We keep getting asked for a hand-operated high vacuum gate valve by labs and small coating shops. They want to isolate the pump from the chamber without stopping it, and have a straight, clear 50 mm bore when it's open. Both sides take ISO 2861 KF50 clamps and centring rings, in line with each other. These people work at about 1e-7 mbar with clean, dry gas, and no grease may reach the vacuum. Shut, it must hold a full atmosphere from either side. They'll even out the pressures to within 20 mbar before opening. Leaks: below 1e-8 mbar l/s through the body, 1e-6 across the seat.

Space is tight: at most 75 mm between the port faces, 400 mm long and 125 mm wide including whatever you turn, and under 4.5 kg because it often hangs on the pipe. It goes in at any angle, and there's no power or air. Shut to open in 20 turns or fewer, with no more than 50 N at the handle. It has to stay where you leave it, and you should see from outside how far open it is. Someone will force it at both ends, say 4 N m, and someone will lean on the handle with 150 N. Neither may break it. The body gets baked at 120 °C; the operating end sits outside the jacket at 80 °C or less.

We expect 400 a year. I need the build cost under €650, or we can't sell it to the small shops. Customers run about 1,000 cycles a year and won't accept a service before 4,000. When it does come, the body should be able to stay in the line.

**Design reasoning**

**What the 75 mm between faces leaves**

A KF50 flange needs its rim, its taper and room for the clamp behind it. I give each side 18 mm, which leaves a body 32 mm high and 68 mm between faces. Everything that moves and seals must work in a flat box, 24 mm high inside with 4 mm walls.

The gate needs a seal outside the 50 mm bore. A standard 52.39 x 3.53 O-ring fits on a 64 mm disc. One atmosphere is asked; I design for 1.2 bar. On the seal's 55.9 mm mean circle that is 295 N. Squeezing the ring takes perhaps 950 N (5.4 N per mm of length, to be tested). So the gate must be pressed with up to 1250 N, without the seal ever being dragged over the seat.

Swinging the gate straight aside is one layout. It has to move 57 mm to clear the bore, so the inside becomes 57 + 64 = 121 mm wide and the body 129 mm. That is over the limit, so the gate withdraws lengthwise.

**Travel, then press**

A wedge would be simple, but it rubs the O-ring along the seat as it tightens. I separate the two motions. A carriage rolls along the box and carries the gate on four toggle links, 10 mm between pins. While travelling, the links lean 42° and the O-ring runs 1 mm clear of the wall, or 0.6 mm when the valve hangs upside down. At the port a roller on the gate meets a fixed stop. The carriage continues 3.9 mm, the links rise to 16° and the gate lifts 2.2 mm.

I stop at 16° for a reason. Dry 4 mm pins with friction of 0.4 would lock a 10 mm link within asin(0.4 x 4/10) = 9° of upright. At 16° the seal's own force can still fold the links. Two springs keep the gate against the carriage until it reaches the stop. On reversal they hold it on the stop while the links pull it off the seat.

The O-ring groove is 2.65 mm deep, so 0.88 mm stands proud: 25% squeeze when the gate's face lands. The reaction goes through four wheels into the opposite plate, about 310 N each. The size 625 bearings should carry about 540 N at rest. They run dry, degreased, with a MoS2 film. Four more bearings guide the carriage sideways.

**Getting 67 mm of travel in under 20 turns**

Holding 1250 N at 16° takes 1250 x tan 16° = 358 N at the carriage; with pin friction of about 0.15 I allow 450 N. The 0.4 above is the worst case, and would take about 590 N. The carriage travels 67 mm.

A stem pushing it directly would need 34 turns of a 2 mm thread. A 4 mm lead brings that to 17, but its lead angle of 6.6° is close to the friction angle, so it might not hold. The bellows would also need 2.4 times the stroke, and bellows are expensive.

A lever multiplies the stroke instead. The stem moves 28 mm, pushing a lever 15.5 mm off its pivot, and the lever's 51 mm arm moves the carriage through two links. That gives 14 turns of Tr12 x 2 at a 3.3° lead angle, which locks itself. When shut, lever and links have passed their straight line by about 4°, so the gate's load holds them closed. The thread is left-handed, so clockwise closes.

An edge-welded 316L bellows, 36 mm outside, works between 15.5 and 43.5 mm long. Nut, thread and grease stay on its air side. The nut is kept from turning by a brass slider in a slot of the drive tube. The screw on that slider is also the position indicator, so it costs almost nothing extra. A wave washer presses the spindle's bushes with 40 N; at 7.5 mm radius and 0.12 friction that is 36 N mm of drag, enough to stop the handle's weight turning the wheel (about 40 g at 22 mm, or 9 N mm).

**Where a strong hand ends up**

I take 5 N m at the wheel. With friction of 0.12, thread and thrust face together act like a 1.85 mm radius: 5000/1.85 = 2.7 kN. This must not go through the linkage. On closing, the stem's head lands on the PEEK guide bush; on opening, the nut meets the spindle's collar. The thinnest place is the 1.5 mm wall in the stem's head: 2700/(π x 18 x 1.5) = 32 MPa in shear, where 304 yields at about 120. A 200 N lean on the handle's end bends the spindle's square at 77 mm: 15.4 N m, or up to 265 MPa when it bends across its corners; annealed 420 yields at about 345. The handle's own pin is weaker: 150 N at 44 mm puts 311 MPa on its 6 mm root, and 304 yields at about 205. It needs a thicker pin before release.

**A box that can be made 400 times a year**

Milling the body from one block means removing two thirds of it, 187 mm deep through a 24 mm high mouth. The cost aim rules that out. I use 4 mm 304 plates and side walls, laser cut and milled on the joining edges, and a milled end wall, all laser welded right through, so that no crevice faces the vacuum. Atmosphere on the 82 mm span gives about 0.5 x 0.1 x (82/4)² = 21 MPa away from the port; at the port, with the gate's force added, it has still to be worked out. Walls of 6 mm would add about 0.7 kg and use up almost all of the mass allowance.

Welding moves the plates, so the seat is cut afterwards through the opposite port, 67 mm across and 0.3 mm deep, then lapped. The stubs are turned. Flange, bonnet and carriage are milled; the gate is turned, then milled. Lever and links are laser cut and reamed. Pins running dry in vacuum are hard steel on phosphor bronze, so that like metals don't gall.

Handwheel with handle, bearings, dowels, O-rings, screws and rings are bought in standard sizes.

**Assembly from the bonnet**

The whole mechanism hangs on the bonnet and slides out through the body's end after six M5 screws. That is what lets the body stay in the line.

1. Weld stubs, box and flange; cut and lap the seat; finish the flange face; leak test and clean.
2. Build the carriage with axles, eye, gate, links, springs and wheels.
3. Weld the bellows to its base and the stem; fit them to the bonnet with nut, spindle and drive tube.
4. Pin lever and links, and slide the mechanism in.
5. Shut it, gauge the gate's gap through the port, draw it out, then set and lock the threaded eye. Half a turn moves the gate 0.1 mm. I lock it at 0 to 0.1 mm off the seat, which is 25 to 22% squeeze.
6. Refit over the bonnet seal, add the wheel, cycle and helium test.

**Check against the brief**

- KF50 ports in line, clear 50 mm bore: met; the open carriage stops 5 mm short of the bore.
- Between faces 68 of 75 mm, length 357 of 400 mm, width 110 of 125 mm: met.
- Mass: met, about 3.75 of 4.5 kg.
- 1e-7 mbar and both leak rates: to be tested.
- One atmosphere either way: closing force met at 1.2 bar; the plates' stress at the port is still to be worked out, and tightness to be tested.
- Opening at 20 mbar: designed for 30 mbar; to be tested.
- No grease in the vacuum: met, the bellows keeps it out.
- Turns: met, 14 of 20.
- 50 N at the handle: I estimate 0.6 N m, or 27 N at 22 mm; to be tested.
- Any angle, stays put, no power: met by calculation.
- Visible position: met, 28 mm of indicator travel.
- 4 N m at the ends and 150 N on the handle: stem and spindle hold by calculation at 5 N m and 200 N; the handle's pin misses at 150 N and must change. The PEEK bush (also left loaded through a bake), the bought wheel and its handle are to be tested.
- Bake: met on ratings, 150 °C for the body and 100 °C for the drive (120 and 80 asked).
- 4,000 cycles: to be tested.
- Service with the body in the line: met for new seals, through six screws. Resetting the squeeze needs an open port; a gauge for it outside the body isn't in the model yet.
- €650: not costed; quotes for 400 a year are needed before release. The welded box, short bellows and bought wheel serve it.

The trade-offs I accept: setting the squeeze means fitting the mechanism twice. The flange's weld crosses the ends of the box's four seams, the likeliest place for a leak; trial welds must settle it. The stops protect the linkage only at the ends, not if something jams the carriage midway. That stays open: the linkage must be worked out for 5 N m there, or the drive given a torque limiter. And the user must even out the pressures before opening.

design.py (build123d, millimetres) builds the pieces and their assembly, and ends with product, the parts list, where each made piece names the folder of its shop programs. Its other words: bodies: what moves as one, the first standing still; joins: how the copies of a body hold; joints: a tree, each at 0 in the pose drawn; stops: copies that meet at the end of a range; loops: pins that close a linkage; couples: gears, screws, belts and cables; followers: pushed along until they touch; springs: their two ends; order: each copy with the way it comes from, and how far; show: about six seconds of the product at work; stands: false if it is held, hung or bolted down; mounted: what a wall, door or bench holds; along: threaded on before the wire is fixed; yearly: how many are made in a year; spec: the ratings, loads, sizes and flows of such a product; lead: screwed in along its way. Part 1 of 2:

FILE: design.py
"""Manual KF50 high vacuum gate valve.

The handwheel's spindle moves a nut and a bellows-sealed stem. The stem swings a lever that rolls a carriage along
the body. At the port the gate meets a stop, and four toggle links rise and press it on the seat in the upper plate.
Lever and lower link then lie just past a straight line, which locks it. 14 turns give 67 of travel.
It holds 1.2 bar either way, and is opened with 30 mbar across the gate at most.
"""
from math import atan2, cos, degrees, hypot, radians, sin, sqrt, tan

from build123d import *


EDGE = 0.3  # broken edges
PRESS, TIGHT, SLIP = 0.025, 0.006, 0.02  # interference of pins and bushes, and of outer rings; play of inner rings
WELD_PLAY = 0.4  # of what fits in or round the welded box
CLEAR = {3: 3.4, 4: 4.3, 5: 5.5}  # clearance holes of metric screws
PITCH = {3: 0.5, 4: 0.7, 5: 0.8, 6: 1, 8: 1.25}

# Ports: ISO 2861 KF50
BORE, KF_D, KF_RIM, KF_TAPER, KF_RECESS_D, KF_RECESS = 50, 75, 3, 15, 52.2, 2.5
NECK_D, NECK_SEAT, FACE_Z, PORT_X = 54, 1.5, 34, -141

# Body: x = 0 is the back of its flange
# The box's seams are ground flush; other weld beads and tacks are not drawn
BODY_L, BODY_W, BODY_H = 187, 90, 32
WALL, SEAT_D, SEAT_CUT = 4, 67, 0.3  # the seat is cut in the welded box
SOCKET = 4  # of the box in the flange
INNER_W, INNER_H = BODY_W - 2 * WALL, BODY_H - 2 * WALL
SEAT_Z = INNER_H / 2 + SEAT_CUT
PLATE_L = BODY_L + SOCKET
PLATE_X = SOCKET - PLATE_L / 2
FLANGE_W, FLANGE_H, FLANGE_T, RELIEF_D = 110, 56, 9, 4
MOUTH = (86, 28, 3.5)  # width, height, corner: leaves a ledge of 2 on the box's end for the weld
REGISTER, REGISTER_H = (MOUTH[0] - 0.2, MOUTH[1] - 0.2, MOUTH[2]), 1  # centres the bonnet in the mouth
SEAL_PATH, SEAL_CORD, SEAL_W, SEAL_DEPTH = (92, 34, 7), 2, 2.7, 1.5
BONNET_SCREWS = [(y, z) for y in (-49, -20, 49) for z in (-22.5, 22.5)]
BONNET_X = 2 * FLANGE_T

# Drive
DRIVE_Y = 9
FOOT_W, FOOT_T, FOOT_R, FOOT_SINK_D, FOOT_SINK = 55, 10, 4, 9.4, 5
FOOT_SCREWS = [(y, z) for y in (-22, 22) for z in (-22, 22)]
TUBE_D, TUBE_BORE, TUBE_END = 46, 38, 88
WINDOW_X, WINDOW = 56, (39, 8.5, 3.5)  # the indicator's slot: length, width, corner
SLIDER, SLIDER_Z, SLIDER_H = (10.2, 8.3, 3.5), 18.2, 4.8
STROKE, OPENED = 28, 9  # stem travel; the valve stands this far from shut
LEAD_D, LEAD, ROOT_W, ROOT_PLAY, THREAD_EDGE = 12, 2, 0.7, 0.5, 1  # ISO 2904 Tr12 x 2, left hand
RECESS_D, RECESS, LEAD_IN, FLOOR_VENT = 44, 5, 0.6, (17, 9.5, 0.3)  # vent: off the axis, across, deep
BASE_L, BASE_WEB, BASE_LAND, BASE_PLAY = 6, 2.5, 1, 0.4
BELLOWS_D, BELLOWS_BORE, LIP, LIP_RELIEF = 36, 21, 0.4, 1.5  # welded to a thin lip at each end
STEM_D, STEM_NOSE, STEM_HEAD, STEM_BORE, STEM_DEPTH = 16, 7.5, 7, 12.5, 35
BUSH_SEAT, BUSH_D, BUSH_RIM_D, BUSH_RIM, VENT_D, VENT_W, VENT_R = 19, 20, 27, 1.2, 1.5, 3, 8.6
NUT_L, NUT_BACK, SPIGOT_D, SPIGOT_L, NUT_SINK_D, NUT_SINK = 10, 6, 18, 5, 6, 3.5
NUT_SCREWS = [(13.5 * cos(radians(a)), 13.5 * sin(radians(a))) for a in (30, 150, 270)]
JOURNAL_D, HOUSING_D, THRUST_D, THRUST_T, BEARING_L = 12, 15, 18, 1.5, 11.5
WAVE_T, SHIM_T, CLIP_D, CLIP_T, CLIP_GROOVE = 0.8, 0.5, 11.5, 1, 1.1  # groove to DIN 471
COLLAR_D, COLLAR_L, COLLAR_ROOM, SQUARE, SHAFT_SQUARE = 16, 3, 2.5, 8, 7.9
STEM_TAP, NUT_TAP, END_TAP = (3, 4.2, 5), (4, 7.5, 9), (4, 9, 10.5)  # M, tapped, drilled
BASE_X = BONNET_X - RECESS
TUBE_X, BASE_SEAL_D = BASE_X + BASE_L + BASE_PLAY, RECESS_D - 2 * SEAL_DEPTH
BEARING_X, THRUST_X = TUBE_END - BEARING_L, TUBE_END + THRUST_T
CLIP_X = THRUST_X + WAVE_T + SHIM_T
NUT_SHUT = BEARING_X - COLLAR_L + COLLAR_ROOM - STROKE - NUT_L
NUT_X = NUT_SHUT + OPENED
SPINDLE_X = NUT_SHUT - SPIGOT_L
BELLOWS_X = BASE_X + BASE_WEB
BELLOWS_L = NUT_X - STEM_HEAD - BELLOWS_X

# Handwheel: heights from the tube's end
RIM_D, RIM_BACK, RIM_FRONT, DISH_D, HUB_D, HUB_L = 60, 14, 25, 34, 13.5, 16.5
TRIM_D, TRIM_BORE, TRIM_T = 30, 18, 0.5
CRANK_R, CRANK_ANGLE, BOSS_D, BOSS_TOP = 22, 172, 15, 38
GRIP_L, GRIP_D, GRIP_BELLY, GRIP_END_D, CAP_D, CAP_T = 44, 20, 16, 19, 16, 2
HUB_BACK, HANDLE_PIN_D, HANDLE_PIN_L, HANDLE_PIN_ROOT = 5, 8, 30, 20

# Linkage
PIVOT_X, PIVOT_Y, LEVER_L, LEVER_BEND, LEVER_T = -15, 24.5, 51, 33, 5
LINK_L, LINK_T, EYE_R, PIN_D, EYE_BUSH_D, ROLLER_D = 34.5, 3, 5.5, 5, 7, 8
FORK_T, FORK_GAP, FORK_DEPTH, FORK_FLAT = 11.5, 5.5, 17, 8
POST_W, POST_LEAN, POST_DEPTH, POST_PLAY = 12, 5, 13, 0.1
ARM = PIVOT_Y - DRIVE_Y
SLOT_END = hypot(ARM, STROKE / 2)
STEM_L = NUT_SHUT - (PIVOT_X - STROKE / 2)  # pin to head

# Gate and carriage: x from the port's axis with the valve shut
GATE_D, GATE_T = 64, 5
GATE_RING, GATE_CORD = 52.39, 3.53  # O-ring BS 835: squeezed 25% when the gate's face lands on the seat
GATE_SEAL_D = GATE_RING + GATE_CORD
GROOVE_FLOOR, GROOVE_ANGLE, GROOVE_DEPTH, GROOVE_LIP, GROOVE_ENTRY = 6, 60, 2.65, 0.25, 6.2
GROOVE_MOUTH = GROOVE_FLOOR - 2 * GROOVE_DEPTH / tan(radians(GROOVE_ANGLE))
RIB_FRONT, RIB_REAR, RIB_Y, RIB_W, RIB_Z = -26.5, 19, 14.5, 10, -4.5
TOGGLE_L, TOGGLE_W, TOGGLE_X, TOGGLE_Z, TOGGLE_PLAY = 10, 7.5, 14, -7, 0.2
TOGGLE_LEAN, SHUT_LEAN = 42, 16  # travelling and shut; beyond 10 degrees the seal's own force folds links on dry pins
TOGGLE_Y, TOGGLE_BACK = RIB_Y + RIB_W / 2 + TOGGLE_PLAY, TOGGLE_L * sin(radians(SHUT_LEAN))
OVERRUN = TOGGLE_L * sin(radians(TOGGLE_LEAN)) - TOGGLE_BACK
UPPER_Z, SHUT_Z = (TOGGLE_Z + TOGGLE_L * cos(radians(lean)) for lean in (TOGGLE_LEAN, SHUT_LEAN))
LIFT = SHUT_Z - UPPER_Z
DOWEL_D, DOWEL_L, GATE_PIN_L, STOP_PIN_L = 4, 12, 45, 40
DOWEL_HOLE, DOWEL_EYE = DOWEL_D - 0.02, DOWEL_D + 0.05
CAR_L, CAR_W, CAR_BOTTOM, CAR_TOP, CAR_BRIDGE, CAR_R = 74, 64, -10.5, 4.5, 10, 4.5
EYE_X, EYE_THREAD, EYE_L = 44.1, 5, 21.5
WHEEL_BEARING, WHEEL_D, WHEEL_X, WHEEL_GAP = (5, 8.5, 16, 5), INNER_H - WELD_PLAY, 13, 0.7  # ISO 15, 625
AXLE_SEAT, _, WHEEL_BORE, WHEEL_W = WHEEL_BEARING
AXLE_D, AXLE_L, AXLE_COLLAR, AXLE_Z = 4, 8, 1.5, -WELD_PLAY / 2
WHEEL_FACE = AXLE_COLLAR + WHEEL_W
RING_D, RING_T, RING_GROOVE = 4, 0.7, 0.75  # DIN 6799
CORNERS = [(sx, sy) for sx in (-1, 1) for sy in (-1, 1)]
EAR_X, EAR_Y, EAR_Z, EAR_ROOM = 32.5, (INNER_W - WELD_PLAY - WHEEL_BORE) / 2, 2.5, WHEEL_BORE + 2
SIDE_ROLLERS = [(sx * EAR_X, sy * EAR_Y) for sx, sy in CORNERS]
AXLES = [(x, AXLE_Z) for x in (-WHEEL_X, WHEEL_X)]
TOGGLE_PINS = [(TOGGLE_BACK + x, TOGGLE_Z) for x in (-TOGGLE_X, TOGGLE_X)]
OPENING_FRONT, OPENING_REAR = RIB_FRONT - OVERRUN, CAR_L / 2 - CAR_BRIDGE
OPENING_W = 2 * (TOGGLE_Y + LINK_T + TOGGLE_PLAY)
SPRING_D, SPRING_WIRE, SPRING_Z, SPRING_SEAT_D, SPRING_SEAT, PLUG_D, PLUG_L = 5.6, 0.7, -1.8, 6.5, 2, 8, 8
SPRING_L = CAR_L / 2 - PLUG_L - (RIB_REAR - SPRING_SEAT - OVERRUN)
STOP_ROLLER_D, STOP_ROLLER_L, STOP_W, STOP_Z, STOP_SEAT, NOTCH_W, NOTCH_Z = 7, 18, 17, 1.5, 1.5, 21, -1.5
STOP_X, STOP_SLOT = -BORE / 2 - 1, (STOP_W - 1, WALL + 0.2)  # outside the bore
STOP_L, STOP_PIN_X = PORT_X + STOP_X + BODY_L - WALL + STOP_SEAT, STOP_X + STOP_ROLLER_D / 2
GATE_PINS = [(x, SHUT_Z) for x in (STOP_PIN_X, -TOGGLE_X, TOGGLE_X)]

# Turned outlines: (diameter, height)
STUB_L = FACE_Z - BODY_H / 2 + NECK_SEAT
STUB = [(BORE, 0), (NECK_D, 0), (NECK_D, STUB_L - KF_RIM - (KF_D - NECK_D) / 2 * tan(radians(KF_TAPER))),
        (KF_D, STUB_L - KF_RIM), (KF_D, STUB_L - EDGE), (KF_D - 2 * EDGE, STUB_L),
        (KF_RECESS_D + 2 * EDGE, STUB_L), (KF_RECESS_D, STUB_L - EDGE), (KF_RECESS_D, STUB_L - KF_RECESS),
        (BORE, STUB_L - KF_RECESS)]
DISC = [(0, SEAT_Z), (GATE_SEAL_D - GROOVE_MOUTH, SEAT_Z), (GATE_SEAL_D - GROOVE_FLOOR, SEAT_Z - GROOVE_DEPTH),
        (GATE_SEAL_D + GROOVE_FLOOR, SEAT_Z - GROOVE_DEPTH), (GATE_SEAL_D + GROOVE_MOUTH, SEAT_Z),
        (GATE_D - 2 * EDGE, SEAT_Z), (GATE_D, SEAT_Z - EDGE), (GATE_D, SEAT_Z - GATE_T), (0, SEAT_Z - GATE_T)]
WHEEL_INSIDE = [(WHEEL_BORE + 2 * EDGE, WHEEL_FACE), (WHEEL_BORE - TIGHT, WHEEL_FACE - 0.5),
                (WHEEL_BORE - TIGHT, AXLE_COLLAR), (WHEEL_BORE - 2, AXLE_COLLAR), (WHEEL_BORE - 2, WHEEL_GAP)]
NUT_MOUTH, NUT_FLOOR = LEAD_D + 2 * ROOT_PLAY, NUT_L - COLLAR_ROOM
NUT_INSIDE = [(NUT_MOUTH, -SPIGOT_L), (LEAD_D - LEAD, THREAD_EDGE - SPIGOT_L), (LEAD_D - LEAD, NUT_FLOOR - THREAD_EDGE),
              (NUT_MOUTH, NUT_FLOOR), (COLLAR_D + 1, NUT_FLOOR), (COLLAR_D + 1, NUT_L)]

# Stepped rounds: the first height, then (diameter, height that it runs to)
TUBE = [TUBE_X, (RECESS_D - 0.1, BONNET_X + FOOT_T), (TUBE_D, TUBE_END)]
TUBE_INSIDE = [TUBE_X, (TUBE_BORE, BEARING_X + THRUST_T), (HOUSING_D, TUBE_END)]
SPINDLE_BUSH = [0, (THRUST_D, THRUST_T), (HOUSING_D + 2 * PRESS, 6.3)]
BASE = [BASE_X, (RECESS_D - 0.1, BASE_X + BASE_LAND), (BASE_SEAL_D, BASE_X + BASE_LAND + SEAL_W),
        (RECESS_D - 0.1, BASE_X + BASE_L)]
BASE_INSIDE = [BASE_X, (BUSH_RIM_D + 0.5, BASE_X + BUSH_RIM + 0.2), (BELLOWS_BORE + LIP_RELIEF, BELLOWS_X - LIP),
               (BELLOWS_BORE, BELLOWS_X), (TUBE_BORE, BASE_X + BASE_L)]
BUSH = [FLANGE_T - REGISTER_H, (BUSH_SEAT + 0.08, BASE_X), (BUSH_RIM_D, BASE_X + BUSH_RIM),
        (BUSH_D, NUT_SHUT - STEM_HEAD)]
SHANK_L = STEM_L - STEM_HEAD
STEM = [-STEM_NOSE, (STEM_D - 0.2, SHANK_L), (BELLOWS_D, SHANK_L + LIP),
        (BELLOWS_D - LIP_RELIEF, SHANK_L + LIP + LIP_RELIEF), (BELLOWS_D, STEM_L)]
STEM_INSIDE = [STEM_L - STEM_DEPTH, (STEM_BORE, STEM_L - SPIGOT_L - 0.5), (SPIGOT_D, STEM_L)]
NUT = [-SPIGOT_L, (SPIGOT_D - 0.06, 0), (TUBE_BORE - 0.15, NUT_L)]
SPINDLE = [SPINDLE_X, (LEAD_D, BEARING_X - COLLAR_L - 2 * LEAD), (LEAD_D - 2.8, BEARING_X - COLLAR_L),
           (COLLAR_D, BEARING_X), (JOURNAL_D - 0.1, TUBE_END + HUB_L - 0.2)]
SPINDLE_GROOVE = BEARING_X - COLLAR_L - LEAD  # where each thread's groove begins, so that the two mesh
NUT_GROOVE = NUT_L + (SPINDLE_GROOVE - NUT_X - NUT_L + LEAD * (0.5 + CRANK_ANGLE / 360)) % LEAD
HANDLE_PIN = [-HANDLE_PIN_ROOT, (6, 0), (HANDLE_PIN_D, HANDLE_PIN_L), (13, HANDLE_PIN_L + 5.5)]
PIN_GRIP, PIN_SHANK, AXLE_GRIP = FORK_T + 0.2, PIN_D - 0.06, WHEEL_FACE + 0.1
PIN = [-1.5, (8, 0), (PIN_SHANK, PIN_GRIP), (RING_D, PIN_GRIP + RING_GROOVE), (PIN_SHANK, PIN_GRIP + 2.3)]
EYE = [-EYE_L, (EYE_THREAD, -6.5), (3.9, -5), (2 * EYE_R, EYE_R)]
WHEEL = [WHEEL_GAP, (WHEEL_D, WHEEL_FACE)]
AXLE = [-AXLE_L, (AXLE_D + PRESS, 0), (7, AXLE_COLLAR), (AXLE_SEAT - SLIP, AXLE_GRIP), (RING_D, AXLE_GRIP + RING_GROOVE),
        (AXLE_SEAT - SLIP, AXLE_GRIP + 1.9)]

UP = (Align.CENTER, Align.CENTER, Align.MIN)
DOWN = (Align.CENTER, Align.CENTER, Align.MAX)


def outline(steps, edge=0):
    """The corners of a stepped round, its two ends chamfered by edge."""
    heights = [steps[0]] + [z for _, z in steps[1:]]
    points = [p for (d, z), below in zip(steps[1:], heights) for p in ((d, below), (d, z))]
    if edge:
        (d0, z0), (d1, z1) = points[0], points[-1]
        points = [(d0 - 2 * edge, z0), (d0, z0 + edge), *points[1:-1], (d1, z1 - edge), (d1 - 2 * edge, z1)]
    return points


def revolved(points):
    with BuildPart() as p:
        with BuildSketch(Plane.XZ):
            Polygon(*[(d / 2, z) for d, z in points], align=None)
        revolve(axis=Axis.Z)
    return p.part


def stepped(steps, edge=0):
    return revolved([(0, steps[0]), *outline(steps, edge), (0, steps[-1][1])])


def ring(bore, d, length, edge=0):
    with BuildPart() as p:
        add(stepped([0, (d, length)], edge))
        Hole(bore / 2)
    return p.part


def chamfered_hole(d, depth, edge, angle):
    return revolved([(0, 0), (0, -depth), (d, -depth), (d, -edge / tan(radians(angle))), (d + 2 * edge, 0)])


def tapped_hole(d, tapped, drilled):
    Hole(d / 2, tapped)
    Hole((d - PITCH[d]) / 2, drilled)


def socket(w, h, play):
    """Takes a square-cornered piece; the reliefs also vent it."""
    with BuildSketch() as s:
        Rectangle(w + play, h + play)
        with GridLocations(w, h, 2, 2):
            Circle(RELIEF_D / 2)
    return s.sketch


def thread_groove(root, crest, top, bottom):
    """The turns of a left-hand trapezoidal groove, from the height top down past bottom."""
    half = ROOT_W / 2 + abs(crest - root) / 2 * tan(radians(15))
    path = Helix(LEAD, LEAD, root / 2, lefthand=True)
    with BuildPart() as turn:
        with BuildSketch(Plane.XZ):
            Polygon((root / 2, -ROOT_W / 2), (crest / 2, -half), (crest / 2, half), (root / 2, ROOT_W / 2), align=None)
        sweep(path=path, is_frenet=True)
    return [Pos(0, 0, top - n * LEAD) * turn.part for n in range(1, int((top - bottom) / LEAD) + 3)]


def linkage(opened):
    """Lever angle, lever tip, link angle and carriage place, with the stem so far from shut."""
    angle = degrees(atan2(-ARM, opened - STROKE / 2)) - LEVER_BEND
    tip = (PIVOT_X + LEVER_L * cos(radians(angle)), PIVOT_Y + LEVER_L * sin(radians(angle)))
    reach = sqrt(LINK_L**2 - tip[1] ** 2)
    return angle, tip, degrees(atan2(-tip[1], -reach)), tip[0] - reach - EYE_X


# Body

def make_body_plate():
    """Its inner face is the track of the wheels."""
    with BuildPart() as p:
        with BuildSketch(Plane.XY.offset(INNER_H / 2)):
            with Locations((PLATE_X, 0)):
                Rectangle(PLATE_L, BODY_W)
        extrude(amount=WALL)
        with Locations((PORT_X, 0, BODY_H / 2)):
            CounterBoreHole(BORE / 2, NECK_D / 2 + 0.05, NECK_SEAT)
    return p.part


def make_seat_plate():
    with BuildPart() as p:
        add(make_body_plate())
        with Locations((PORT_X, 0, SEAT_Z)):
            Cylinder(SEAT_D / 2, SEAT_CUT, align=DOWN, mode=Mode.SUBTRACT)
        chamfer(p.edges().filter_by(GeomType.CIRCLE).group_by(SortBy.RADIUS)[0].sort_by(Axis.Z)[0], EDGE)
    return p.part


def make_side_wall():
    with BuildPart() as p:
        Box(PLATE_L, INNER_H, WALL, align=UP)
    return p.part


def make_end_wall():
    """The slot locates the gate stop, and its round ends vent the joint."""
    with BuildPart() as p:
        Box(INNER_W, INNER_H, WALL, align=UP)
        with BuildSketch(Plane.XY.offset(WALL)):
            with Locations((0, STOP_Z)):
                SlotCenterToCenter(*STOP_SLOT)
        extrude(amount=-STOP_SEAT, mode=Mode.SUBTRACT)
    return p.part


def make_port_stub():
    return revolved(STUB)


def make_body_flange():
    with BuildPart() as p:
        Box(FLANGE_W, FLANGE_H, FLANGE_T, align=UP)
        chamfer(p.edges(), EDGE)
        extrude(socket(BODY_W, BODY_H, WELD_PLAY), SOCKET, mode=Mode.SUBTRACT)
        with BuildSketch():
            RectangleRounded(*MOUTH)
        extrude(amount=FLANGE_T, mode=Mode.SUBTRACT)
        w, h, r = SEAL_PATH
        with BuildSketch(Plane.XY.offset(FLANGE_T)):
            RectangleRounded(w + SEAL_W, h + SEAL_W, r + SEAL_W / 2)
            RectangleRounded(w - SEAL_W, h - SEAL_W, r - SEAL_W / 2, mode=Mode.SUBTRACT)
        extrude(amount=-SEAL_DEPTH, mode=Mode.SUBTRACT)
        with Locations(*BONNET_SCREWS):
            Hole(CLEAR[5] / 2)
    return p.part


def make_gate_stop():
    """Halts the gate on the port's axis; the gate's roller runs up its end."""
    with BuildPart() as p:
        Box(STOP_L, STOP_W, WALL, align=UP)
    return p.part


# Bonnet and drive

def make_bonnet():
    vent_r, vent_d, vent = FLOOR_VENT
    with BuildPart() as p:
        Box(FLANGE_W, FLANGE_H, FLANGE_T, align=UP)
        chamfer(p.edges(), EDGE)
        with BuildSketch():
            RectangleRounded(*REGISTER)
            add(Pos(PIVOT_Y + POST_LEAN, 0) * socket(POST_W, FORK_T, POST_PLAY), mode=Mode.SUBTRACT)
        extrude(amount=-REGISTER_H)
        with Locations((DRIVE_Y, 0, FLANGE_T)):
            Hole(BUSH_SEAT / 2)
            add(chamfered_hole(RECESS_D, RECESS, LEAD_IN, 30), mode=Mode.SUBTRACT)
            with Locations((-vent_r, 0)):
                Hole(vent_d / 2, RECESS + vent)
            with Locations(*FOOT_SCREWS):
                Hole(5 / 2)
        with Locations(*BONNET_SCREWS):
            Hole(5 / 2)
    return p.part


def make_pivot_post():
    """A fork whose foot stands in a socket of the bonnet, away from the stem to leave room for its weld."""
    foot, near, far = FLANGE_T - PIVOT_X, POST_LEAN - POST_W / 2, POST_LEAN + POST_W / 2
    with BuildPart() as p:
        with BuildSketch():
            Circle(EYE_R)
            Polygon((0, -EYE_R), (foot - 3, near), (foot, near), (foot, far), (foot - 3, far), (0, EYE_R), align=None)
        extrude(amount=FORK_T / 2, both=True)
        Box(2 * POST_DEPTH, 2 * foot, FORK_GAP, mode=Mode.SUBTRACT)
        Hole(PIN_D / 2)
    return p.part


def make_guide_bush():
    """Guides the stem and stops it when shut. The bellows base traps its rim; keyway and cross hole vent the bellows."""
    with BuildPart() as p:
        add(stepped(BUSH, EDGE))
        Hole(STEM_D / 2)
        Box(VENT_R, VENT_W, NUT_SHUT, align=(Align.MIN, Align.CENTER, Align.MIN), mode=Mode.SUBTRACT)
        with Locations(Pos(0, 0, BUSH[-1][1] - 3) * Rot(0, 90, 0)):
            Cylinder(VENT_D / 2, BUSH_D, align=UP, mode=Mode.SUBTRACT)
    return p.part


def make_bellows_base():
    """Seals in the bonnet's bore, so its end play under the drive tube leaves the squeeze at 25%."""
    return revolved(outline(BASE, EDGE) + outline(BASE_INSIDE)[::-1])


def make_bellows():
    return ring(BELLOWS_BORE, BELLOWS_D, BELLOWS_L)


def make_stem():
    """Hollow on the air side, where the spindle dips into it; forked for the lever."""
    with BuildPart() as p:
        add(stepped(STEM, EDGE))
        add(stepped(STEM_INSIDE), mode=Mode.SUBTRACT)
        Box(2 * STEM_D, FORK_GAP, 2 * FORK_DEPTH, mode=Mode.SUBTRACT)
        with GridLocations(0, FORK_T + STEM_D, 1, 2):
            Box(STEM_D, STEM_D, 2 * FORK_FLAT, mode=Mode.SUBTRACT)
        with Locations(Plane.XZ):
            Hole(PIN_D / 2)
        with Locations((0, 0, STEM_L)), Locations(*NUT_SCREWS):
            tapped_hole(*STEM_TAP)
    return p.part


def make_drive_nut():
    groove = thread_groove(LEAD_D + ROOT_PLAY, LEAD_D - LEAD - 0.4, NUT_GROOVE, -SPIGOT_L)
    with BuildPart() as p:
        add(revolved(outline(NUT, EDGE) + NUT_INSIDE[::-1]))
        add(groove, mode=Mode.SUBTRACT)
        with Locations((0, 0, NUT_L)), Locations(*NUT_SCREWS):
            CounterBoreHole(CLEAR[3] / 2, NUT_SINK_D / 2, NUT_SINK)
        with Locations(Pos(0, SLIDER_Z, NUT_L - NUT_BACK) * Rot(-90, 0, 0)):
            Box(TUBE_BORE, 2 * NUT_L, SLIDER_H, align=UP, mode=Mode.SUBTRACT)
            tapped_hole(*NUT_TAP)
    return p.part


def make_spindle():
    """Its collar bears the closing thrust, and stops the nut when open; its circlip bears the pull of the vacuum."""
    groove = thread_groove(LEAD_D - LEAD - ROOT_PLAY, LEAD_D + 0.4, SPINDLE_GROOVE, SPINDLE_X)
    with BuildPart() as p:
        add(stepped(SPINDLE, THREAD_EDGE))
        chamfer(p.faces().filter_by(GeomType.CYLINDER).sort_by(Axis.Z)[0].edges().sort_by(Axis.Z)[-1], THREAD_EDGE)
        add(groove, mode=Mode.SUBTRACT)
        add(Pos(0, 0, CLIP_X + CLIP_T - CLIP_GROOVE) * ring(CLIP_D, COLLAR_D, CLIP_GROOVE), mode=Mode.SUBTRACT)
        with BuildSketch(Plane.XY.offset(TUBE_END + HUB_BACK)):
            Circle(JOURNAL_D)
            Rectangle(SHAFT_SQUARE, SHAFT_SQUARE, mode=Mode.SUBTRACT)
        extrude(amount=HUB_L, mode=Mode.SUBTRACT)
        with Locations((0, 0, SPINDLE[-1][1])):
            tapped_hole(*END_TAP)
    return p.part


def make_spindle_bush():
    """Radial and thrust bearing in one, greased. Its friction nearly halves what a hand can put on the stops."""
    with BuildPart() as p:
        add(stepped(SPINDLE_BUSH, EDGE))
        Hole(JOURNAL_D / 2)
    return p.part


def make_tube_foot():
    with BuildPart() as p:
        with BuildSketch():
            RectangleRounded(FOOT_W, FOOT_W, FOOT_R)
        extrude(amount=FOOT_T)
        chamfer(p.edges().filter_by(Plane.XY), EDGE)
        Hole(RECESS_D / 2)
        with Locations((0, 0, FOOT_T)), Locations(*FOOT_SCREWS):
            CounterBoreHole(CLEAR[5] / 2, FOOT_SINK_D / 2, FOOT_SINK)
    return p.part


def make_drive_tube():
    with BuildPart() as p:
        add(stepped(TUBE, 0.5))
        add(stepped(TUBE_INSIDE), mode=Mode.SUBTRACT)
        with BuildSketch(Plane((0, SLIDER_Z - 0.5, WINDOW_X), x_dir=(0, 0, 1), z_dir=(0, 1, 0))):
            RectangleRounded(*WINDOW)
        extrude(amount=TUBE_D, mode=Mode.SUBTRACT)
    return p.part


def make_slider():
    """Runs in the tube's slot: keeps the nut from turning."""
    with BuildPart() as p:
        with BuildSketch():
            RectangleRounded(*SLIDER)
        extrude(amount=SLIDER_H)
        Hole(CLEAR[4] / 2)
    return p.part


# Handwheel: one bought unit with its revolving handle

def make_hub():
    with BuildPart() as p:
        add(stepped([HUB_BACK, (HUB_D, HUB_L)]))
        Box(SQUARE, SQUARE, HUB_L, align=UP, mode=Mode.SUBTRACT)
    return p.part


def make_handwheel():
    floor = HUB_L - TRIM_T
    with BuildPart() as p:
        with BuildSketch(Plane.XZ) as section:
            Polygon((0, HUB_BACK), (10, HUB_BACK), (10, 1), (12, 1), (12.5, 9), (19, RIM_BACK), (RIM_D / 2, RIM_BACK),
                    (RIM_D / 2 - 0.2, RIM_FRONT), (DISH_D / 2, RIM_FRONT), (DISH_D / 2 - 0.1, RIM_FRONT - 3.5),
                    (DISH_D / 2 - 0.7, RIM_FRONT - 3.5), (TRIM_D / 2 + 0.2, floor), (TRIM_BORE / 2 - 0.2, floor),
                    (TRIM_BORE / 2 - 0.3, HUB_L), (0, HUB_L), align=None)
            fillet(section.vertices().group_by(Axis.Y)[-1], 0.8)
        revolve(axis=Axis.Z)
        with BuildSketch(Plane.XY.offset(floor)):
            with Locations((CRANK_R, 0)):
                Circle(BOSS_D / 2 + 0.1)
        extrude(amount=BOSS_TOP - floor, taper=1)
        Hole(HUB_D / 2)
        add(Pos(CRANK_R, 0, BOSS_TOP) * stepped(HANDLE_PIN), mode=Mode.SUBTRACT)
    return p.part


def make_trim_ring():
    with BuildPart() as p:
        add(ring(TRIM_BORE, TRIM_D, TRIM_T))
        with Locations((CRANK_R, 0)):
            Hole(BOSS_D / 2 + 0.5)
    return p.part


def make_grip():
    # revolves on a pin under the cap
    bearing = HANDLE_PIN_L - 0.5
    with BuildPart() as p:
        with BuildSketch(Plane.XZ) as section:
            with BuildLine():
                RadiusArc((BOSS_D / 2, 0), (GRIP_D / 2, GRIP_BELLY), -56)
                Polyline((GRIP_D / 2, GRIP_BELLY), (GRIP_END_D / 2, GRIP_L), (CAP_D / 2, GRIP_L),
                         (CAP_D / 2, GRIP_L - CAP_T), (7, GRIP_L - CAP_T), (6.8, bearing),
                         (HANDLE_PIN_D / 2 + 0.3, bearing), (HANDLE_PIN_D / 2 + 0.12, GRIP_BELLY),
                         (HANDLE_PIN_D / 2 + 0.3, 0), (BOSS_D / 2, 0))
            make_face()
            fillet(section.vertices().group_by(Axis.Y)[-1].sort_by(Axis.X)[-1], 0.7)
        revolve(axis=Axis.Z)
    return p.part


def make_grip_cap():
    with BuildPart() as p:
        Cylinder(CAP_D / 2 - 0.1, CAP_T, align=UP)
        chamfer(p.edges().sort_by(Axis.Z)[-1], EDGE)
    return p.part


# Linkage

def make_lever():
    """Pivots at the origin; the stem's roller works in the slot."""
    with BuildPart() as p:
        with BuildSketch():
            knee = Vector(SLOT_END, 0).rotate(Axis.Z, LEVER_BEND)
            Polygon((0, 0), (LEVER_L, 0), (knee.X, knee.Y), align=None)
            offset(amount=EYE_R)
            with PolarLocations((ARM + SLOT_END) / 2, 1, LEVER_BEND):
                SlotCenterToCenter(SLOT_END - ARM + 1, ROLLER_D + 8)
                SlotCenterToCenter(SLOT_END - ARM + 1, ROLLER_D, mode=Mode.SUBTRACT)
        extrude(amount=LEVER_T)
        with Locations((0, 0), (LEVER_L, 0)):
            Hole(EYE_BUSH_D / 2)
    return p.part


def link(length, width, hole):
    with BuildPart() as p:
        with BuildSketch():
            SlotCenterPoint((length / 2, 0), (length, 0), width)
        extrude(amount=LINK_T)
        with Locations((0, 0), (length, 0)):
            Hole(hole / 2)
    return p.part


def make_lower_link():
    return link(LINK_L, 2 * EYE_R, PIN_D)


def make_toggle_link():
    return link(TOGGLE_L, TOGGLE_W, DOWEL_EYE)


def make_pivot_bush():
    return ring(PIN_D, EYE_BUSH_D + PRESS, LEVER_T, EDGE)


def make_roller():
    return ring(PIN_D, ROLLER_D - 0.08, LEVER_T + 0.2)


def make_link_pin():
    return stepped(PIN, EDGE)


# Gate and carriage

def make_gate():
    """A disc with a vented dovetail groove, and two ribs for the pins and spring seats."""
    with BuildPart() as p:
        with BuildSketch(Plane.XZ) as section:
            Polygon(*[(d / 2, z) for d, z in DISC], align=None)
            fillet(section.vertices().group_by(Axis.Y)[-1].sort_by(Axis.X)[1:3], GROOVE_LIP)
        revolve(axis=Axis.Z)
        with BuildSketch(Plane.XY.offset(RIB_Z)):
            with Locations(((RIB_FRONT + RIB_REAR) / 2, 0)), GridLocations(0, 2 * RIB_Y, 1, 2):
                RectangleRounded(RIB_REAR - RIB_FRONT, RIB_W, 3)
        extrude(amount=SEAT_Z - GATE_T - RIB_Z)
        with Locations(Plane.XZ), Locations(*GATE_PINS):
            Hole(DOWEL_HOLE / 2)
        with Locations(Plane.YZ.offset(RIB_REAR)), GridLocations(2 * RIB_Y, 0, 2, 1):
            Hole(SPRING_SEAT_D / 2, SPRING_SEAT)
        with Locations((GATE_SEAL_D / 2, 0, SEAT_Z)):
            add(chamfered_hole(GROOVE_ENTRY, GROOVE_DEPTH, EDGE, 45), mode=Mode.SUBTRACT)  # the cutter's way in, and the vent
    return p.part


def carriage_plan():
    with BuildSketch() as plan:
        Rectangle(CAR_L, CAR_W)
        with GridLocations(2 * EAR_X, 0, 2, 1):
            SlotCenterToCenter(2 * EAR_Y, CAR_L - 2 * EAR_X, rotation=90)
        offset(amount=CAR_R)
        offset(amount=-CAR_R)
        with Locations(((OPENING_FRONT + OPENING_REAR) / 2, 0)):
            RectangleRounded(OPENING_REAR - OPENING_FRONT, OPENING_W, CAR_R, mode=Mode.SUBTRACT)
    return plan.sketch


def make_carriage():
    """A frame round the gate's ribs, which rest against the front of its opening while it travels."""
    with BuildPart() as p:
        extrude(Pos(0, 0, CAR_BOTTOM) * carriage_plan(), CAR_TOP - CAR_BOTTOM)
        with Locations((OPENING_FRONT, 0, NOTCH_Z)):
            Box(2 * CAR_BRIDGE, NOTCH_W, 10, align=UP, mode=Mode.SUBTRACT)
        with Locations((0, 0, CAR_TOP)), Locations(*SIDE_ROLLERS):
            CounterBoreHole(AXLE_D / 2, EAR_ROOM / 2, CAR_TOP - EAR_Z)
        for places, d in ((AXLES, AXLE_D), (TOGGLE_PINS, DOWEL_HOLE)):
            with Locations(Plane.XZ), Locations(*places):
                Hole(d / 2)
        with Locations(Plane.YZ.offset(CAR_L / 2)):
            Hole(EYE_THREAD / 2, CAR_BRIDGE + 1)
            with Locations((-RIB_Y, SPRING_Z), (RIB_Y, SPRING_Z)):
                Hole(PLUG_D / 2, CAR_BRIDGE + 1)
    return p.part


def make_carriage_eye():
    """Sets the squeeze: a half turn lifts the shut gate 0.1, and there are two either way (links at 11 to 21 degrees).

    It is locked where a feeler through the port finds the gate 0 to 0.1 off its seat: 25 to 22% of squeeze.
    """
    with BuildPart() as p:
        add(stepped(EYE, 0.5))
        with GridLocations(0, LEVER_T + EYE_R, 1, 2):
            Box(2 * EYE_R, EYE_R, 2 * EYE_R, mode=Mode.SUBTRACT)
        with Locations(Plane.XZ):
            Hole(EYE_BUSH_D / 2)
    return p.part


def make_stop_roller():
    return ring(DOWEL_EYE, STOP_ROLLER_D, STOP_ROLLER_L)


def make_wheel():
    """Its lip lies behind the bearing, and so keeps it on when a bake loosens the fit."""
    return revolved(outline(WHEEL, EDGE) + WHEEL_INSIDE)


def make_axle():
    """Pressed in up to its collar; the bearing slips on, under a retaining ring."""
    return stepped(AXLE, EDGE)


def make_return_spring():
    return ring(SPRING_D - 2 * SPRING_WIRE, SPRING_D, SPRING_L)


# Bought parts

def socket_screw(steps, key):
    with BuildPart() as p:
        add(stepped(steps, 0.4))
        with BuildSketch(Plane.XY.offset(steps[-1][1])):
            RegularPolygon(key / 2, 6, major_radius=False)
        extrude(amount=-0.65 * key, mode=Mode.SUBTRACT)
    return p.part


def cap_screw(d, length):
    head, key = {3: (5.5, 2.5), 4: (7, 3), 5: (8.5, 4)}[d]
    return socket_screw([-length, (d, 0), (head, d)], key)


def thin_nut(d, flats, height):
    with BuildPart() as p:
        with BuildSketch():
            RegularPolygon(flats / 2, 6, major_radius=False)
        extrude(amount=height)
        Hole(d / 2)
    return p.part


def dowel(length):
    return stepped([0, (DOWEL_D, length)], 0.4)


def open_ring(bore, d, thickness, gap):
    with BuildPart() as p:
        add(ring(bore, d, thickness))
        Box(d, gap, d, align=(Align.MIN, Align.CENTER, Align.CENTER), mode=Mode.SUBTRACT)
    return p.part


def bearing_rings(bore, shoulder, d, width):
    return ring(bore, shoulder, width), ring(shoulder + 0.5, d, width)


def bonnet_seal():
    path = RectangleRounded(*SEAL_PATH).wire()
    with BuildPart() as p:
        with BuildSketch(Plane(path @ 0, z_dir=path % 0)):
            Circle(SEAL_CORD / 2)
        sweep(path=path)
    return p.part


# Places

def point(x, y=0, z=0):
    return [x, y, FACE_Z + z]


def at(x, y=0, z=0):
    return Pos(*point(x, y, z))


def along(x, y=DRIVE_Y, z=0):
    """The piece's z lies along the valve, its y is up."""
    return at(x, y, z) * Plane.YZ.location


def across(x, y, z, side):
    """The piece's z points out to that side of the valve."""
    return at(x, side * y, z) * Rot(-90 * side, 0, 0)

LEVER_ANGLE, TIP, LINK_ANGLE, CAR_X = linkage(OPENED)
GATE_X = CAR_X - OVERRUN
STEM_X = NUT_X - STEM_L
SLIDER_X = NUT_X + NUT_L - NUT_BACK
SPRING_X = GATE_X + RIB_REAR - SPRING_SEAT
PINS = [(PIVOT_X, PIVOT_Y), (STEM_X, DRIVE_Y), TIP, (CAR_X + EYE_X, 0)]
TOGGLES = [(CAR_X + x, side) for x, _ in TOGGLE_PINS for side in (-1, 1)]

if __name__ == "__main__":
    sides = [at(0), at(0) * Rot(180, 0, 0)]
    crank = along(TUBE_END) * Rot(0, 0, CRANK_ANGLE)
    handle = crank * Pos(CRANK_R, 0, BOSS_TOP)
    wheels = [across(CAR_X + sx * WHEEL_X, CAR_W / 2, AXLE_Z, sy) for sx, sy in CORNERS]
    axles = wheels + [at(CAR_X + x, y, EAR_Z) for x, y in SIDE_ROLLERS]
    toggles = [across(x, TOGGLE_Y, TOGGLE_Z, side) * Rot(0, 0, -side * (90 + TOGGLE_LEAN)) for x, side in TOGGLES]
    rings = [at(x, y, FORK_T / 2 - PIN_GRIP - RING_T) for x, y in PINS] + [place * Pos(0, 0, AXLE_GRIP) for place in axles]
    wheel_inner, wheel_outer = bearing_rings(*WHEEL_BEARING)
    assembly = Compound(children=[
        sides[0] * make_seat_plate(),  # Seat plate-1
        sides[1] * make_body_plate(),  # Body plate-1
        *[across(PLATE_X, -BODY_W / 2, 0, s) * make_side_wall() for s in (-1, 1)],  # Side wall
        along(-BODY_L, 0) * make_end_wall(),  # End wall-1
        *[s * Pos(PORT_X, 0, FACE_Z - STUB_L) * make_port_stub() for s in sides],  # Port stub
        along(0, 0) * make_body_flange(),  # Body flange-1
        at(PORT_X + STOP_X - STOP_L / 2, 0, STOP_Z - WALL / 2) * make_gate_stop(),  # Gate stop-1
        along(FLANGE_T - SEAL_DEPTH / 2, 0) * bonnet_seal(),  # Bonnet seal-1
        along(FLANGE_T, 0) * make_bonnet(),  # Bonnet-1
        *[along(-1, y, z) * ring(5.3, 10, 1) for y, z in BONNET_SCREWS],  # Bonnet washer
        *[along(-2.6, y, z) * open_ring(5.1, 8.8, 1.6, 0.6) for y, z in BONNET_SCREWS],  # Lock washer
        *[at(-2.6, y, z) * Rot(0, -90, 0) * cap_screw(5, 20) for y, z in BONNET_SCREWS],  # Bonnet screw
        at(PIVOT_X, PIVOT_Y) * make_pivot_post(),  # Pivot post-1
        along(0) * Rot(0, 0, 90) * make_guide_bush(),  # Guide bush-1
        along(BASE_X + BASE_LAND + SEAL_W / 2) * Torus((BASE_SEAL_D + SEAL_CORD) / 2, SEAL_CORD / 2),  # Base seal-1
        along(0) * make_bellows_base(),  # Bellows base-1
        along(BELLOWS_X) * make_bellows(),  # Bellows-1
        along(STEM_X) * make_stem(),  # Stem-1
        along(NUT_X) * make_drive_nut(),  # Drive nut-1
        *[along(NUT_X + NUT_L - NUT_SINK, DRIVE_Y + y, z) * cap_screw(3, 10) for y, z in NUT_SCREWS],  # Nut screw
        along(0) * Rot(0, 0, CRANK_ANGLE) * make_spindle(),  # Spindle-1
        *[place * make_spindle_bush() for place in (along(BEARING_X), along(THRUST_X) * Rot(180, 0, 0))],  # Spindle bush
        along(THRUST_X) * ring(JOURNAL_D + 0.5, THRUST_D - 0.5, WAVE_T),  # Wave washer-1
        along(THRUST_X + WAVE_T) * ring(JOURNAL_D, THRUST_D, SHIM_T),  # Spindle shim-1
        along(CLIP_X) * open_ring(CLIP_D, 15, CLIP_T, 2),  # Circlip-1
        along(BONNET_X) * make_tube_foot(),  # Tube foot-1
        along(0) * make_drive_tube(),  # Drive tube-1
        *[along(BONNET_X + FOOT_T - FOOT_SINK, DRIVE_Y + y, z) * cap_screw(5, 12) for y, z in FOOT_SCREWS],  # Foot screw
        at(SLIDER_X, DRIVE_Y, SLIDER_Z) * make_slider(),  # Slider-1
        at(SLIDER_X, DRIVE_Y, SLIDER_Z + SLIDER_H) * open_ring(4.1, 7.6, 0.9, 0.5),  # Indicator washer-1
        at(SLIDER_X, DRIVE_Y, SLIDER_Z + SLIDER_H + 0.9) * cap_screw(4, 12),  # Indicator screw-1
        crank * make_hub(),  # Hub-1
        crank * make_handwheel(),  # Handwheel-1
        crank * Pos(0, 0, HUB_L - TRIM_T) * make_trim_ring(),  # Trim ring-1
        crank * Pos(0, 0, HUB_L) * ring(4.3, 12, 1),  # Hub washer-1
        crank * Pos(0, 0, HUB_L + 1) * cap_screw(4, 8),  # Hub screw-1
        handle * Pos(0, 0, 0.25) * make_grip(),  # Grip-1
        handle * stepped(HANDLE_PIN),  # Handle pin-1
        handle * Pos(0, 0, 0.25 + GRIP_L - CAP_T) * make_grip_cap(),  # Grip cap-1
        at(PIVOT_X, PIVOT_Y, -LEVER_T / 2) * Rot(0, 0, LEVER_ANGLE) * make_lever(),  # Lever-1
        *[at(*PINS[n], -LEVER_T / 2) * make_pivot_bush() for n in (0, 2, 3)],  # Pivot bush
        at(STEM_X, DRIVE_Y, -LEVER_T / 2 - 0.1) * make_roller(),  # Roller-1
        *[at(*TIP, z) * Rot(0, 0, LINK_ANGLE) * make_lower_link() for z in (-FORK_T / 2, FORK_GAP / 2)],  # Lower link
        *[at(x, y, FORK_T / 2) * Rot(180, 0, 0) * make_link_pin() for x, y in PINS],  # Link pin
        *[place * open_ring(RING_D, 9, RING_T, 3.3) for place in rings],  # Retaining ring
        at(CAR_X) * make_carriage(),  # Carriage-1
        along(CAR_X + EYE_X, 0) * make_carriage_eye(),  # Carriage eye-1
        along(CAR_X + OPENING_REAR, 0) * Rot(180, 0, 0) * thin_nut(EYE_THREAD, 8, 2.7),  # Lock nut-1
        at(GATE_X, 0, -LIFT) * make_gate(),  # Gate-1
        at(GATE_X, 0, SEAT_Z - LIFT - GROOVE_DEPTH + GATE_CORD / 2) * Torus(GATE_SEAL_D / 2, GATE_CORD / 2),  # Gate seal-1
        *[place * make_toggle_link() for place in toggles],  # Toggle link
        *[across(x, CAR_W / 2 - DOWEL_L, TOGGLE_Z, side) * dowel(DOWEL_L) for x, side in TOGGLES],  # Toggle pin
        *[across(GATE_X + x, -GATE_PIN_L / 2, UPPER_Z, 1) * dowel(GATE_PIN_L) for x in (-TOGGLE_X, TOGGLE_X)],  # Gate pin
        across(GATE_X + STOP_PIN_X, -STOP_PIN_L / 2, UPPER_Z, 1) * dowel(STOP_PIN_L),  # Stop pin-1
        across(GATE_X + STOP_PIN_X, -STOP_ROLLER_L / 2, UPPER_Z, 1) * make_stop_roller(),  # Stop roller-1
        *[along(SPRING_X, y, SPRING_Z) * make_return_spring() for y in (-RIB_Y, RIB_Y)],  # Return spring
        *[along(CAR_X + CAR_L / 2, y, SPRING_Z) * socket_screw([-PLUG_L, (PLUG_D, 0)], 4) for y in (-RIB_Y, RIB_Y)],  # Set screw
        *[place * make_wheel() for place in wheels],  # Wheel
        *[place * Pos(0, 0, AXLE_COLLAR) * wheel_inner for place in axles],  # Carriage bearing inner
        *[place * Pos(0, 0, AXLE_COLLAR) * wheel_outer for place in axles],  # Carriage bearing outer
        *[place * make_axle() for place in axles],  # Axle
    ])


def made(name, material="stainless steel 304", finish="stainless steel", **more):
    return {name: {"folder": name.lower().replace(" ", "_"), "material": material, "finish": finish, **more}}


def bought(name, what, finish="stainless steel", material="stainless steel 304", **more):
    return {name: {"bought": what, "finish": finish, "material": material, **more}}


def copies(name, last, first=1):
    return [f"{name}-{n}" for n in range(first, last + 1)]


def joint(name, kind, on, moves, where, axis, **more):
    return {"name": name, "type": kind, "on": on, "moves": moves, "at": where, "axis": axis, **more}


def put(names, way=None, travel=0):
    step = {"put": [names] if isinstance(names, str) else names}
    return {**step, "from": way, "travel": travel} if way else step


def group(name, *steps):
    return {"group": name, "steps": list(steps)}


def bearing(n):
    return [f"Carriage bearing inner-{n}", f"Carriage bearing outer-{n}"]


X, Y, Z, BACK, NEAR, BELOW = [1, 0, 0], [0, 1, 0], [0, 0, 1], [-1, 0, 0], [0, -1, 0], [0, 0, -1]
SHUT, OPEN = -OPENED * 360 / LEAD, (STROKE - OPENED) * 360 / LEAD
AXLE_WAYS = list(enumerate([NEAR, Y, NEAR, Y, Z, Z, Z, Z], 1))
PLATES = ["Seat plate-1", "Body plate-1"]
FKM = {"finish": "#4a2c22 rubber", "material": "rubber FKM"}
PHENOLIC = {"finish": "black plastic", "material": "bakelite"}
HARD, SPRINGY = {"material": "stainless steel 440C"}, {"material": "stainless spring steel 301"}
BEARING = "BEARING 625 stainless, open, clearance C4, degreased, MoS2 dry film"
HANDWHEEL = "phenolic disc handwheel 60 with revolving handle, square bore 8"

product = {
    "name": "Manual KF50 high vacuum gate valve",
    "yearly": 400,
    "pieces": {
        **made("Body plate"), **made("Side wall"), **made("End wall"), **made("Port stub"), **made("Body flange"),
        **made("Bonnet"), **made("Pivot post"), **made("Bellows base"), **made("Stem"), **made("Tube foot"),
        **made("Drive tube"), **made("Lever"), **made("Lower link"), **made("Carriage"), **made("Gate"),
        **made("Wheel"), **made("Gate stop"), **made("Seat plate"), **made("Bellows", "stainless steel 316L"),
        **made("Return spring"),
        **made("Link pin", "stainless steel 420"), **made("Spindle", "stainless steel 420"),
        **made("Axle", "stainless steel 17-4PH"), **made("Carriage eye", "stainless steel 17-4PH"),
        **made("Drive nut", "brass C360", "brass"), **made("Spindle bush", "phosphor bronze", "bronze"),
        **made("Slider", "brass C360", "brass"), **made("Pivot bush", "phosphor bronze", "bronze"),
        **made("Roller", "phosphor bronze", "bronze"), **made("Toggle link", "phosphor bronze", "bronze"),
        **made("Stop roller", "phosphor bronze", "bronze"), **made("Guide bush", "PEEK", "#b9a88c plastic"),
        **bought("Handwheel", HANDWHEEL, **PHENOLIC), **bought("Hub", HANDWHEEL), **bought("Handle pin", HANDWHEEL),
        **bought("Grip", HANDWHEEL, **PHENOLIC), **bought("Grip cap", HANDWHEEL, **PHENOLIC),
        **bought("Trim ring", HANDWHEEL, "aluminium", "aluminium 5052-H32"),
        **bought("Gate seal", "ORING 52.39x3.53", **FKM), **bought("Base seal", "ORING 41x2", **FKM),
        **bought("Bonnet seal", "FKM O-ring 73 x 2, laid in its groove", **FKM),
        **bought("Bonnet screw", "ISO4762 M5x20"), **bought("Bonnet washer", "ISO7089 M5"),
        **bought("Lock washer", "DIN 7980 lock washer 5"), **bought("Foot screw", "ISO4762 M5x12 with locking patch"),
        **bought("Nut screw", "ISO4762 M3x10 with locking patch"),
        **bought("Set screw", "ISO4026 M8x8 with PCTFE locking pellet"),
        **bought("Indicator screw", "ISO4762 M4x12"), **bought("Indicator washer", "DIN 127 lock washer 4"),
        **bought("Hub screw", "ISO4762 M4x8 with locking patch"), **bought("Hub washer", "ISO 7093 washer 4"),
        **bought("Wave washer", "wave washer 12.5 x 17.5, free height 1.5, 40 N at 0.8", **SPRINGY),  # drawn flat
        **bought("Spindle shim", "DIN 988 shim 12 x 18 x 0.5"),
        **bought("Circlip", "DIN 471 circlip 12 x 1", **SPRINGY, flexible=True),
        **bought("Retaining ring", "DIN6799 4"), **bought("Lock nut", "ISO4035 M5"),
        **bought("Toggle pin", "ISO 8734 hardened dowel 4 x 12", **HARD),
        **bought("Gate pin", "ISO 8734 hardened dowel 4 x 45", **HARD),
        **bought("Stop pin", "ISO 8734 hardened dowel 4 x 40", **HARD),
        **bought("Carriage bearing inner", BEARING, **HARD), **bought("Carriage bearing outer", BEARING, **HARD),
    },
    "bodies": {
        # the link pins, the roller and the stop roller turn freely in the bodies that carry them
        "body": [],
        "spindle": ["Spindle-1", "Hub-1", "Handwheel-1", "Trim ring-1", "Hub washer-1", "Hub screw-1", "Handle pin-1",
                    "Wave washer-1", "Spindle shim-1", "Circlip-1"],
        "grip": ["Grip-1", "Grip cap-1"],
        "stem": ["Stem-1", "Drive nut-1", *copies("Nut screw", 3), "Slider-1", "Indicator washer-1",
                 "Indicator screw-1", "Link pin-2", "Retaining ring-2", "Roller-1"],
        "lever": ["Lever-1", *copies("Pivot bush", 2)],
        "link": [*copies("Lower link", 2), *copies("Link pin", 4, 3), *copies("Retaining ring", 4, 3)],
        "carriage": ["Carriage-1", "Carriage eye-1", "Lock nut-1", "Pivot bush-3", *copies("Toggle pin", 4),
                     *copies("Set screw", 2), *copies("Axle", 8), *copies("Retaining ring", 12, 5),
                     *copies("Carriage bearing inner", 8)],
        "gate": ["Gate-1", "Gate seal-1", *copies("Gate pin", 2), "Stop pin-1", "Stop roller-1"],
        **{f"toggle {n}": [f"Toggle link-{n}"] for n in range(1, 5)},
        **{f"wheel {n}": [f"Wheel-{n}", f"Carriage bearing outer-{n}"] for n in range(1, 5)},
        **{f"side roller {n}": [f"Carriage bearing outer-{n + 4}"] for n in range(1, 5)},
    },
    "joins": [
        # the box: square butts, laser welded through the whole wall over an argon purge, and ground flush
        *[[wall, plate, "weld"] for wall in ("Side wall-1", "Side wall-2", "End wall-1") for plate in PLATES],
        *[["End wall-1", wall, "weld"] for wall in copies("Side wall", 2)],
        # TIG from the inside, tacked outside; the flange's 1.5 fillet runs over the ends of the box's four seams
        *[[stub, plate, "weld"] for stub, plate in zip(copies("Port stub", 2), PLATES)],
        *[["Body flange-1", wall, "weld"] for wall in copies("Side wall", 2) + PLATES],
        ["Gate stop-1", "End wall-1", "weld"], ["Pivot post-1", "Bonnet-1", "weld"],  # on two sides, to trap no gas
        ["Bellows-1", "Bellows base-1", "weld"],  # by laser; its like weld to the stem stands under springs
        ["Drive tube-1", "Tube foot-1", "braze"],
        ["Guide bush-1", "Bonnet-1", "press"], ["Pivot bush-3", "Carriage eye-1", "press"],
        *[[bush, "Lever-1", "press"] for bush in copies("Pivot bush", 2)],
        *[[bush, "Drive tube-1", "press"] for bush in copies("Spindle bush", 2)],
        # the toggle pins are pressed flush; with the wheels off and the links upright they drive out under the gate's ribs
        *[[pin, "Carriage-1", "press"] for pin in copies("Toggle pin", 4) + copies("Axle", 8)],
        *[[pin, "Gate-1", "press"] for pin in copies("Gate pin", 2) + ["Stop pin-1"]],
        *[[f"Carriage bearing outer-{n}", f"Wheel-{n}", "press"] for n in range(1, 5)],
    ],
    "joints": [
        joint("handwheel", "hinge", "body", "spindle", point(TUBE_END, DRIVE_Y), X, range=[SHUT, OPEN],
              holds_by=["Wave washer-1", "Spindle bush-2"]),  # against the crank's weight; the thread, at 3.3 degrees, locks itself
        joint("grip", "hinge", "spindle", "grip", point(TUBE_END + BOSS_TOP, DRIVE_Y + CRANK_R * cos(radians(CRANK_ANGLE)),
                                                        CRANK_R * sin(radians(CRANK_ANGLE))), X),
        joint("stem", "slide", "body", "stem", point(NUT_X, DRIVE_Y), X, range=[-OPENED, STROKE - OPENED]),
        joint("lever", "hinge", "body", "lever", point(*PINS[0]), Z),
        joint("link", "hinge", "lever", "link", point(*TIP), Z),
        joint("carriage", "slide", "body", "carriage", point(CAR_X), X),  # it rolls, and turns its wheels
        *[joint(f"toggle {n}", "hinge", "carriage", f"toggle {n}", point(x, side * TOGGLE_Y, TOGGLE_Z), Y,
                **({"range": [0, TOGGLE_LEAN - SHUT_LEAN]} if n == 1 else {})) for n, (x, side) in enumerate(TOGGLES, 1)],
        joint("gate", "hinge", "toggle 1", "gate", point(GATE_X - TOGGLE_X, -TOGGLE_Y, UPPER_Z), Y),
        *[joint(f"wheel {n}", "hinge", "carriage", f"wheel {n}", point(CAR_X + sx * WHEEL_X, sy * CAR_W / 2, AXLE_Z), Y)
          for n, (sx, sy) in enumerate(CORNERS, 1)],
        *[joint(f"side roller {n}", "hinge", "carriage", f"side roller {n}", point(CAR_X + x, y, CAR_TOP), Z)
          for n, (x, y) in enumerate(SIDE_ROLLERS, 1)],
    ],
    "couples": [
        {"follows": "stem", "drive": "handwheel", "ratio": LEAD / 360, "between": ["Drive nut-1", "Spindle-1"], "left": True},
        # no gearing: the toggle links form parallelograms, so they swing alike and the gate stays level
        *[{"follows": f"toggle {n}", "drive": "toggle 1", "ratio": 1, "between": [f"Toggle link-{n}", f"Gate pin-{(n + 1) // 2}"]}
          for n in (2, 3, 4)],
        {"follows": "gate", "drive": "toggle 3", "ratio": -1, "between": ["Gate pin-2", "Toggle link-3"]},
    ],
    "loops": [
        {"between": ["lever", "stem"], "type": "slot", "at": point(*PINS[1]), "axis": Z, "along": [STEM_X - PIVOT_X, -ARM, 0]},
        {"between": ["link", "carriage"], "at": point(*PINS[3]), "axis": Z},
        *[{"between": [f"toggle {n}", "gate"], "at": point(GATE_X + sx * TOGGLE_X, sy * TOGGLE_Y, UPPER_Z), "axis": Y}
          for n, (sx, sy) in enumerate(CORNERS, 1) if n > 1],
    ],
    "followers": [{"joint": "toggle 1", "between": ["Stop roller-1", "Gate stop-1"], "toward": -1}],
    "stops": [
        {"joint": "stem", "at": -OPENED, "between": ["Stem-1", "Guide bush-1"]},
        {"joint": "stem", "at": STROKE - OPENED, "between": ["Drive nut-1", "Spindle-1"]},
        {"joint": "toggle 1", "at": 0, "between": ["Gate-1", "Carriage-1"]},  # raised, they end with the carriage's travel
    ],
    "springs": [
        {"copy": "Bellows-1", "from": ["body", point(BELLOWS_X, DRIVE_Y)], "to": ["stem", point(BELLOWS_X + BELLOWS_L, DRIVE_Y)]},
        *[{"copy": f"Return spring-{n}", "from": ["gate", point(SPRING_X, y, SPRING_Z)],
           "to": ["carriage", point(SPRING_X + SPRING_L, y, SPRING_Z)]} for n, y in ((1, -RIB_Y), (2, RIB_Y))],
    ],
    "order": [
        put("Body plate-1"), put("Port stub-2", BELOW, 10), put(copies("Side wall", 2), Z, 10),
        group("end", put("End wall-1"), put("Gate stop-1", X, 10)), put("@end", BACK, 30),
        group("seat plate", put("Seat plate-1"), put("Port stub-1", Z, 10)), put("@seat plate", Z, 10),
        put("Body flange-1", X, 10), put("Bonnet seal-1", X, 10),
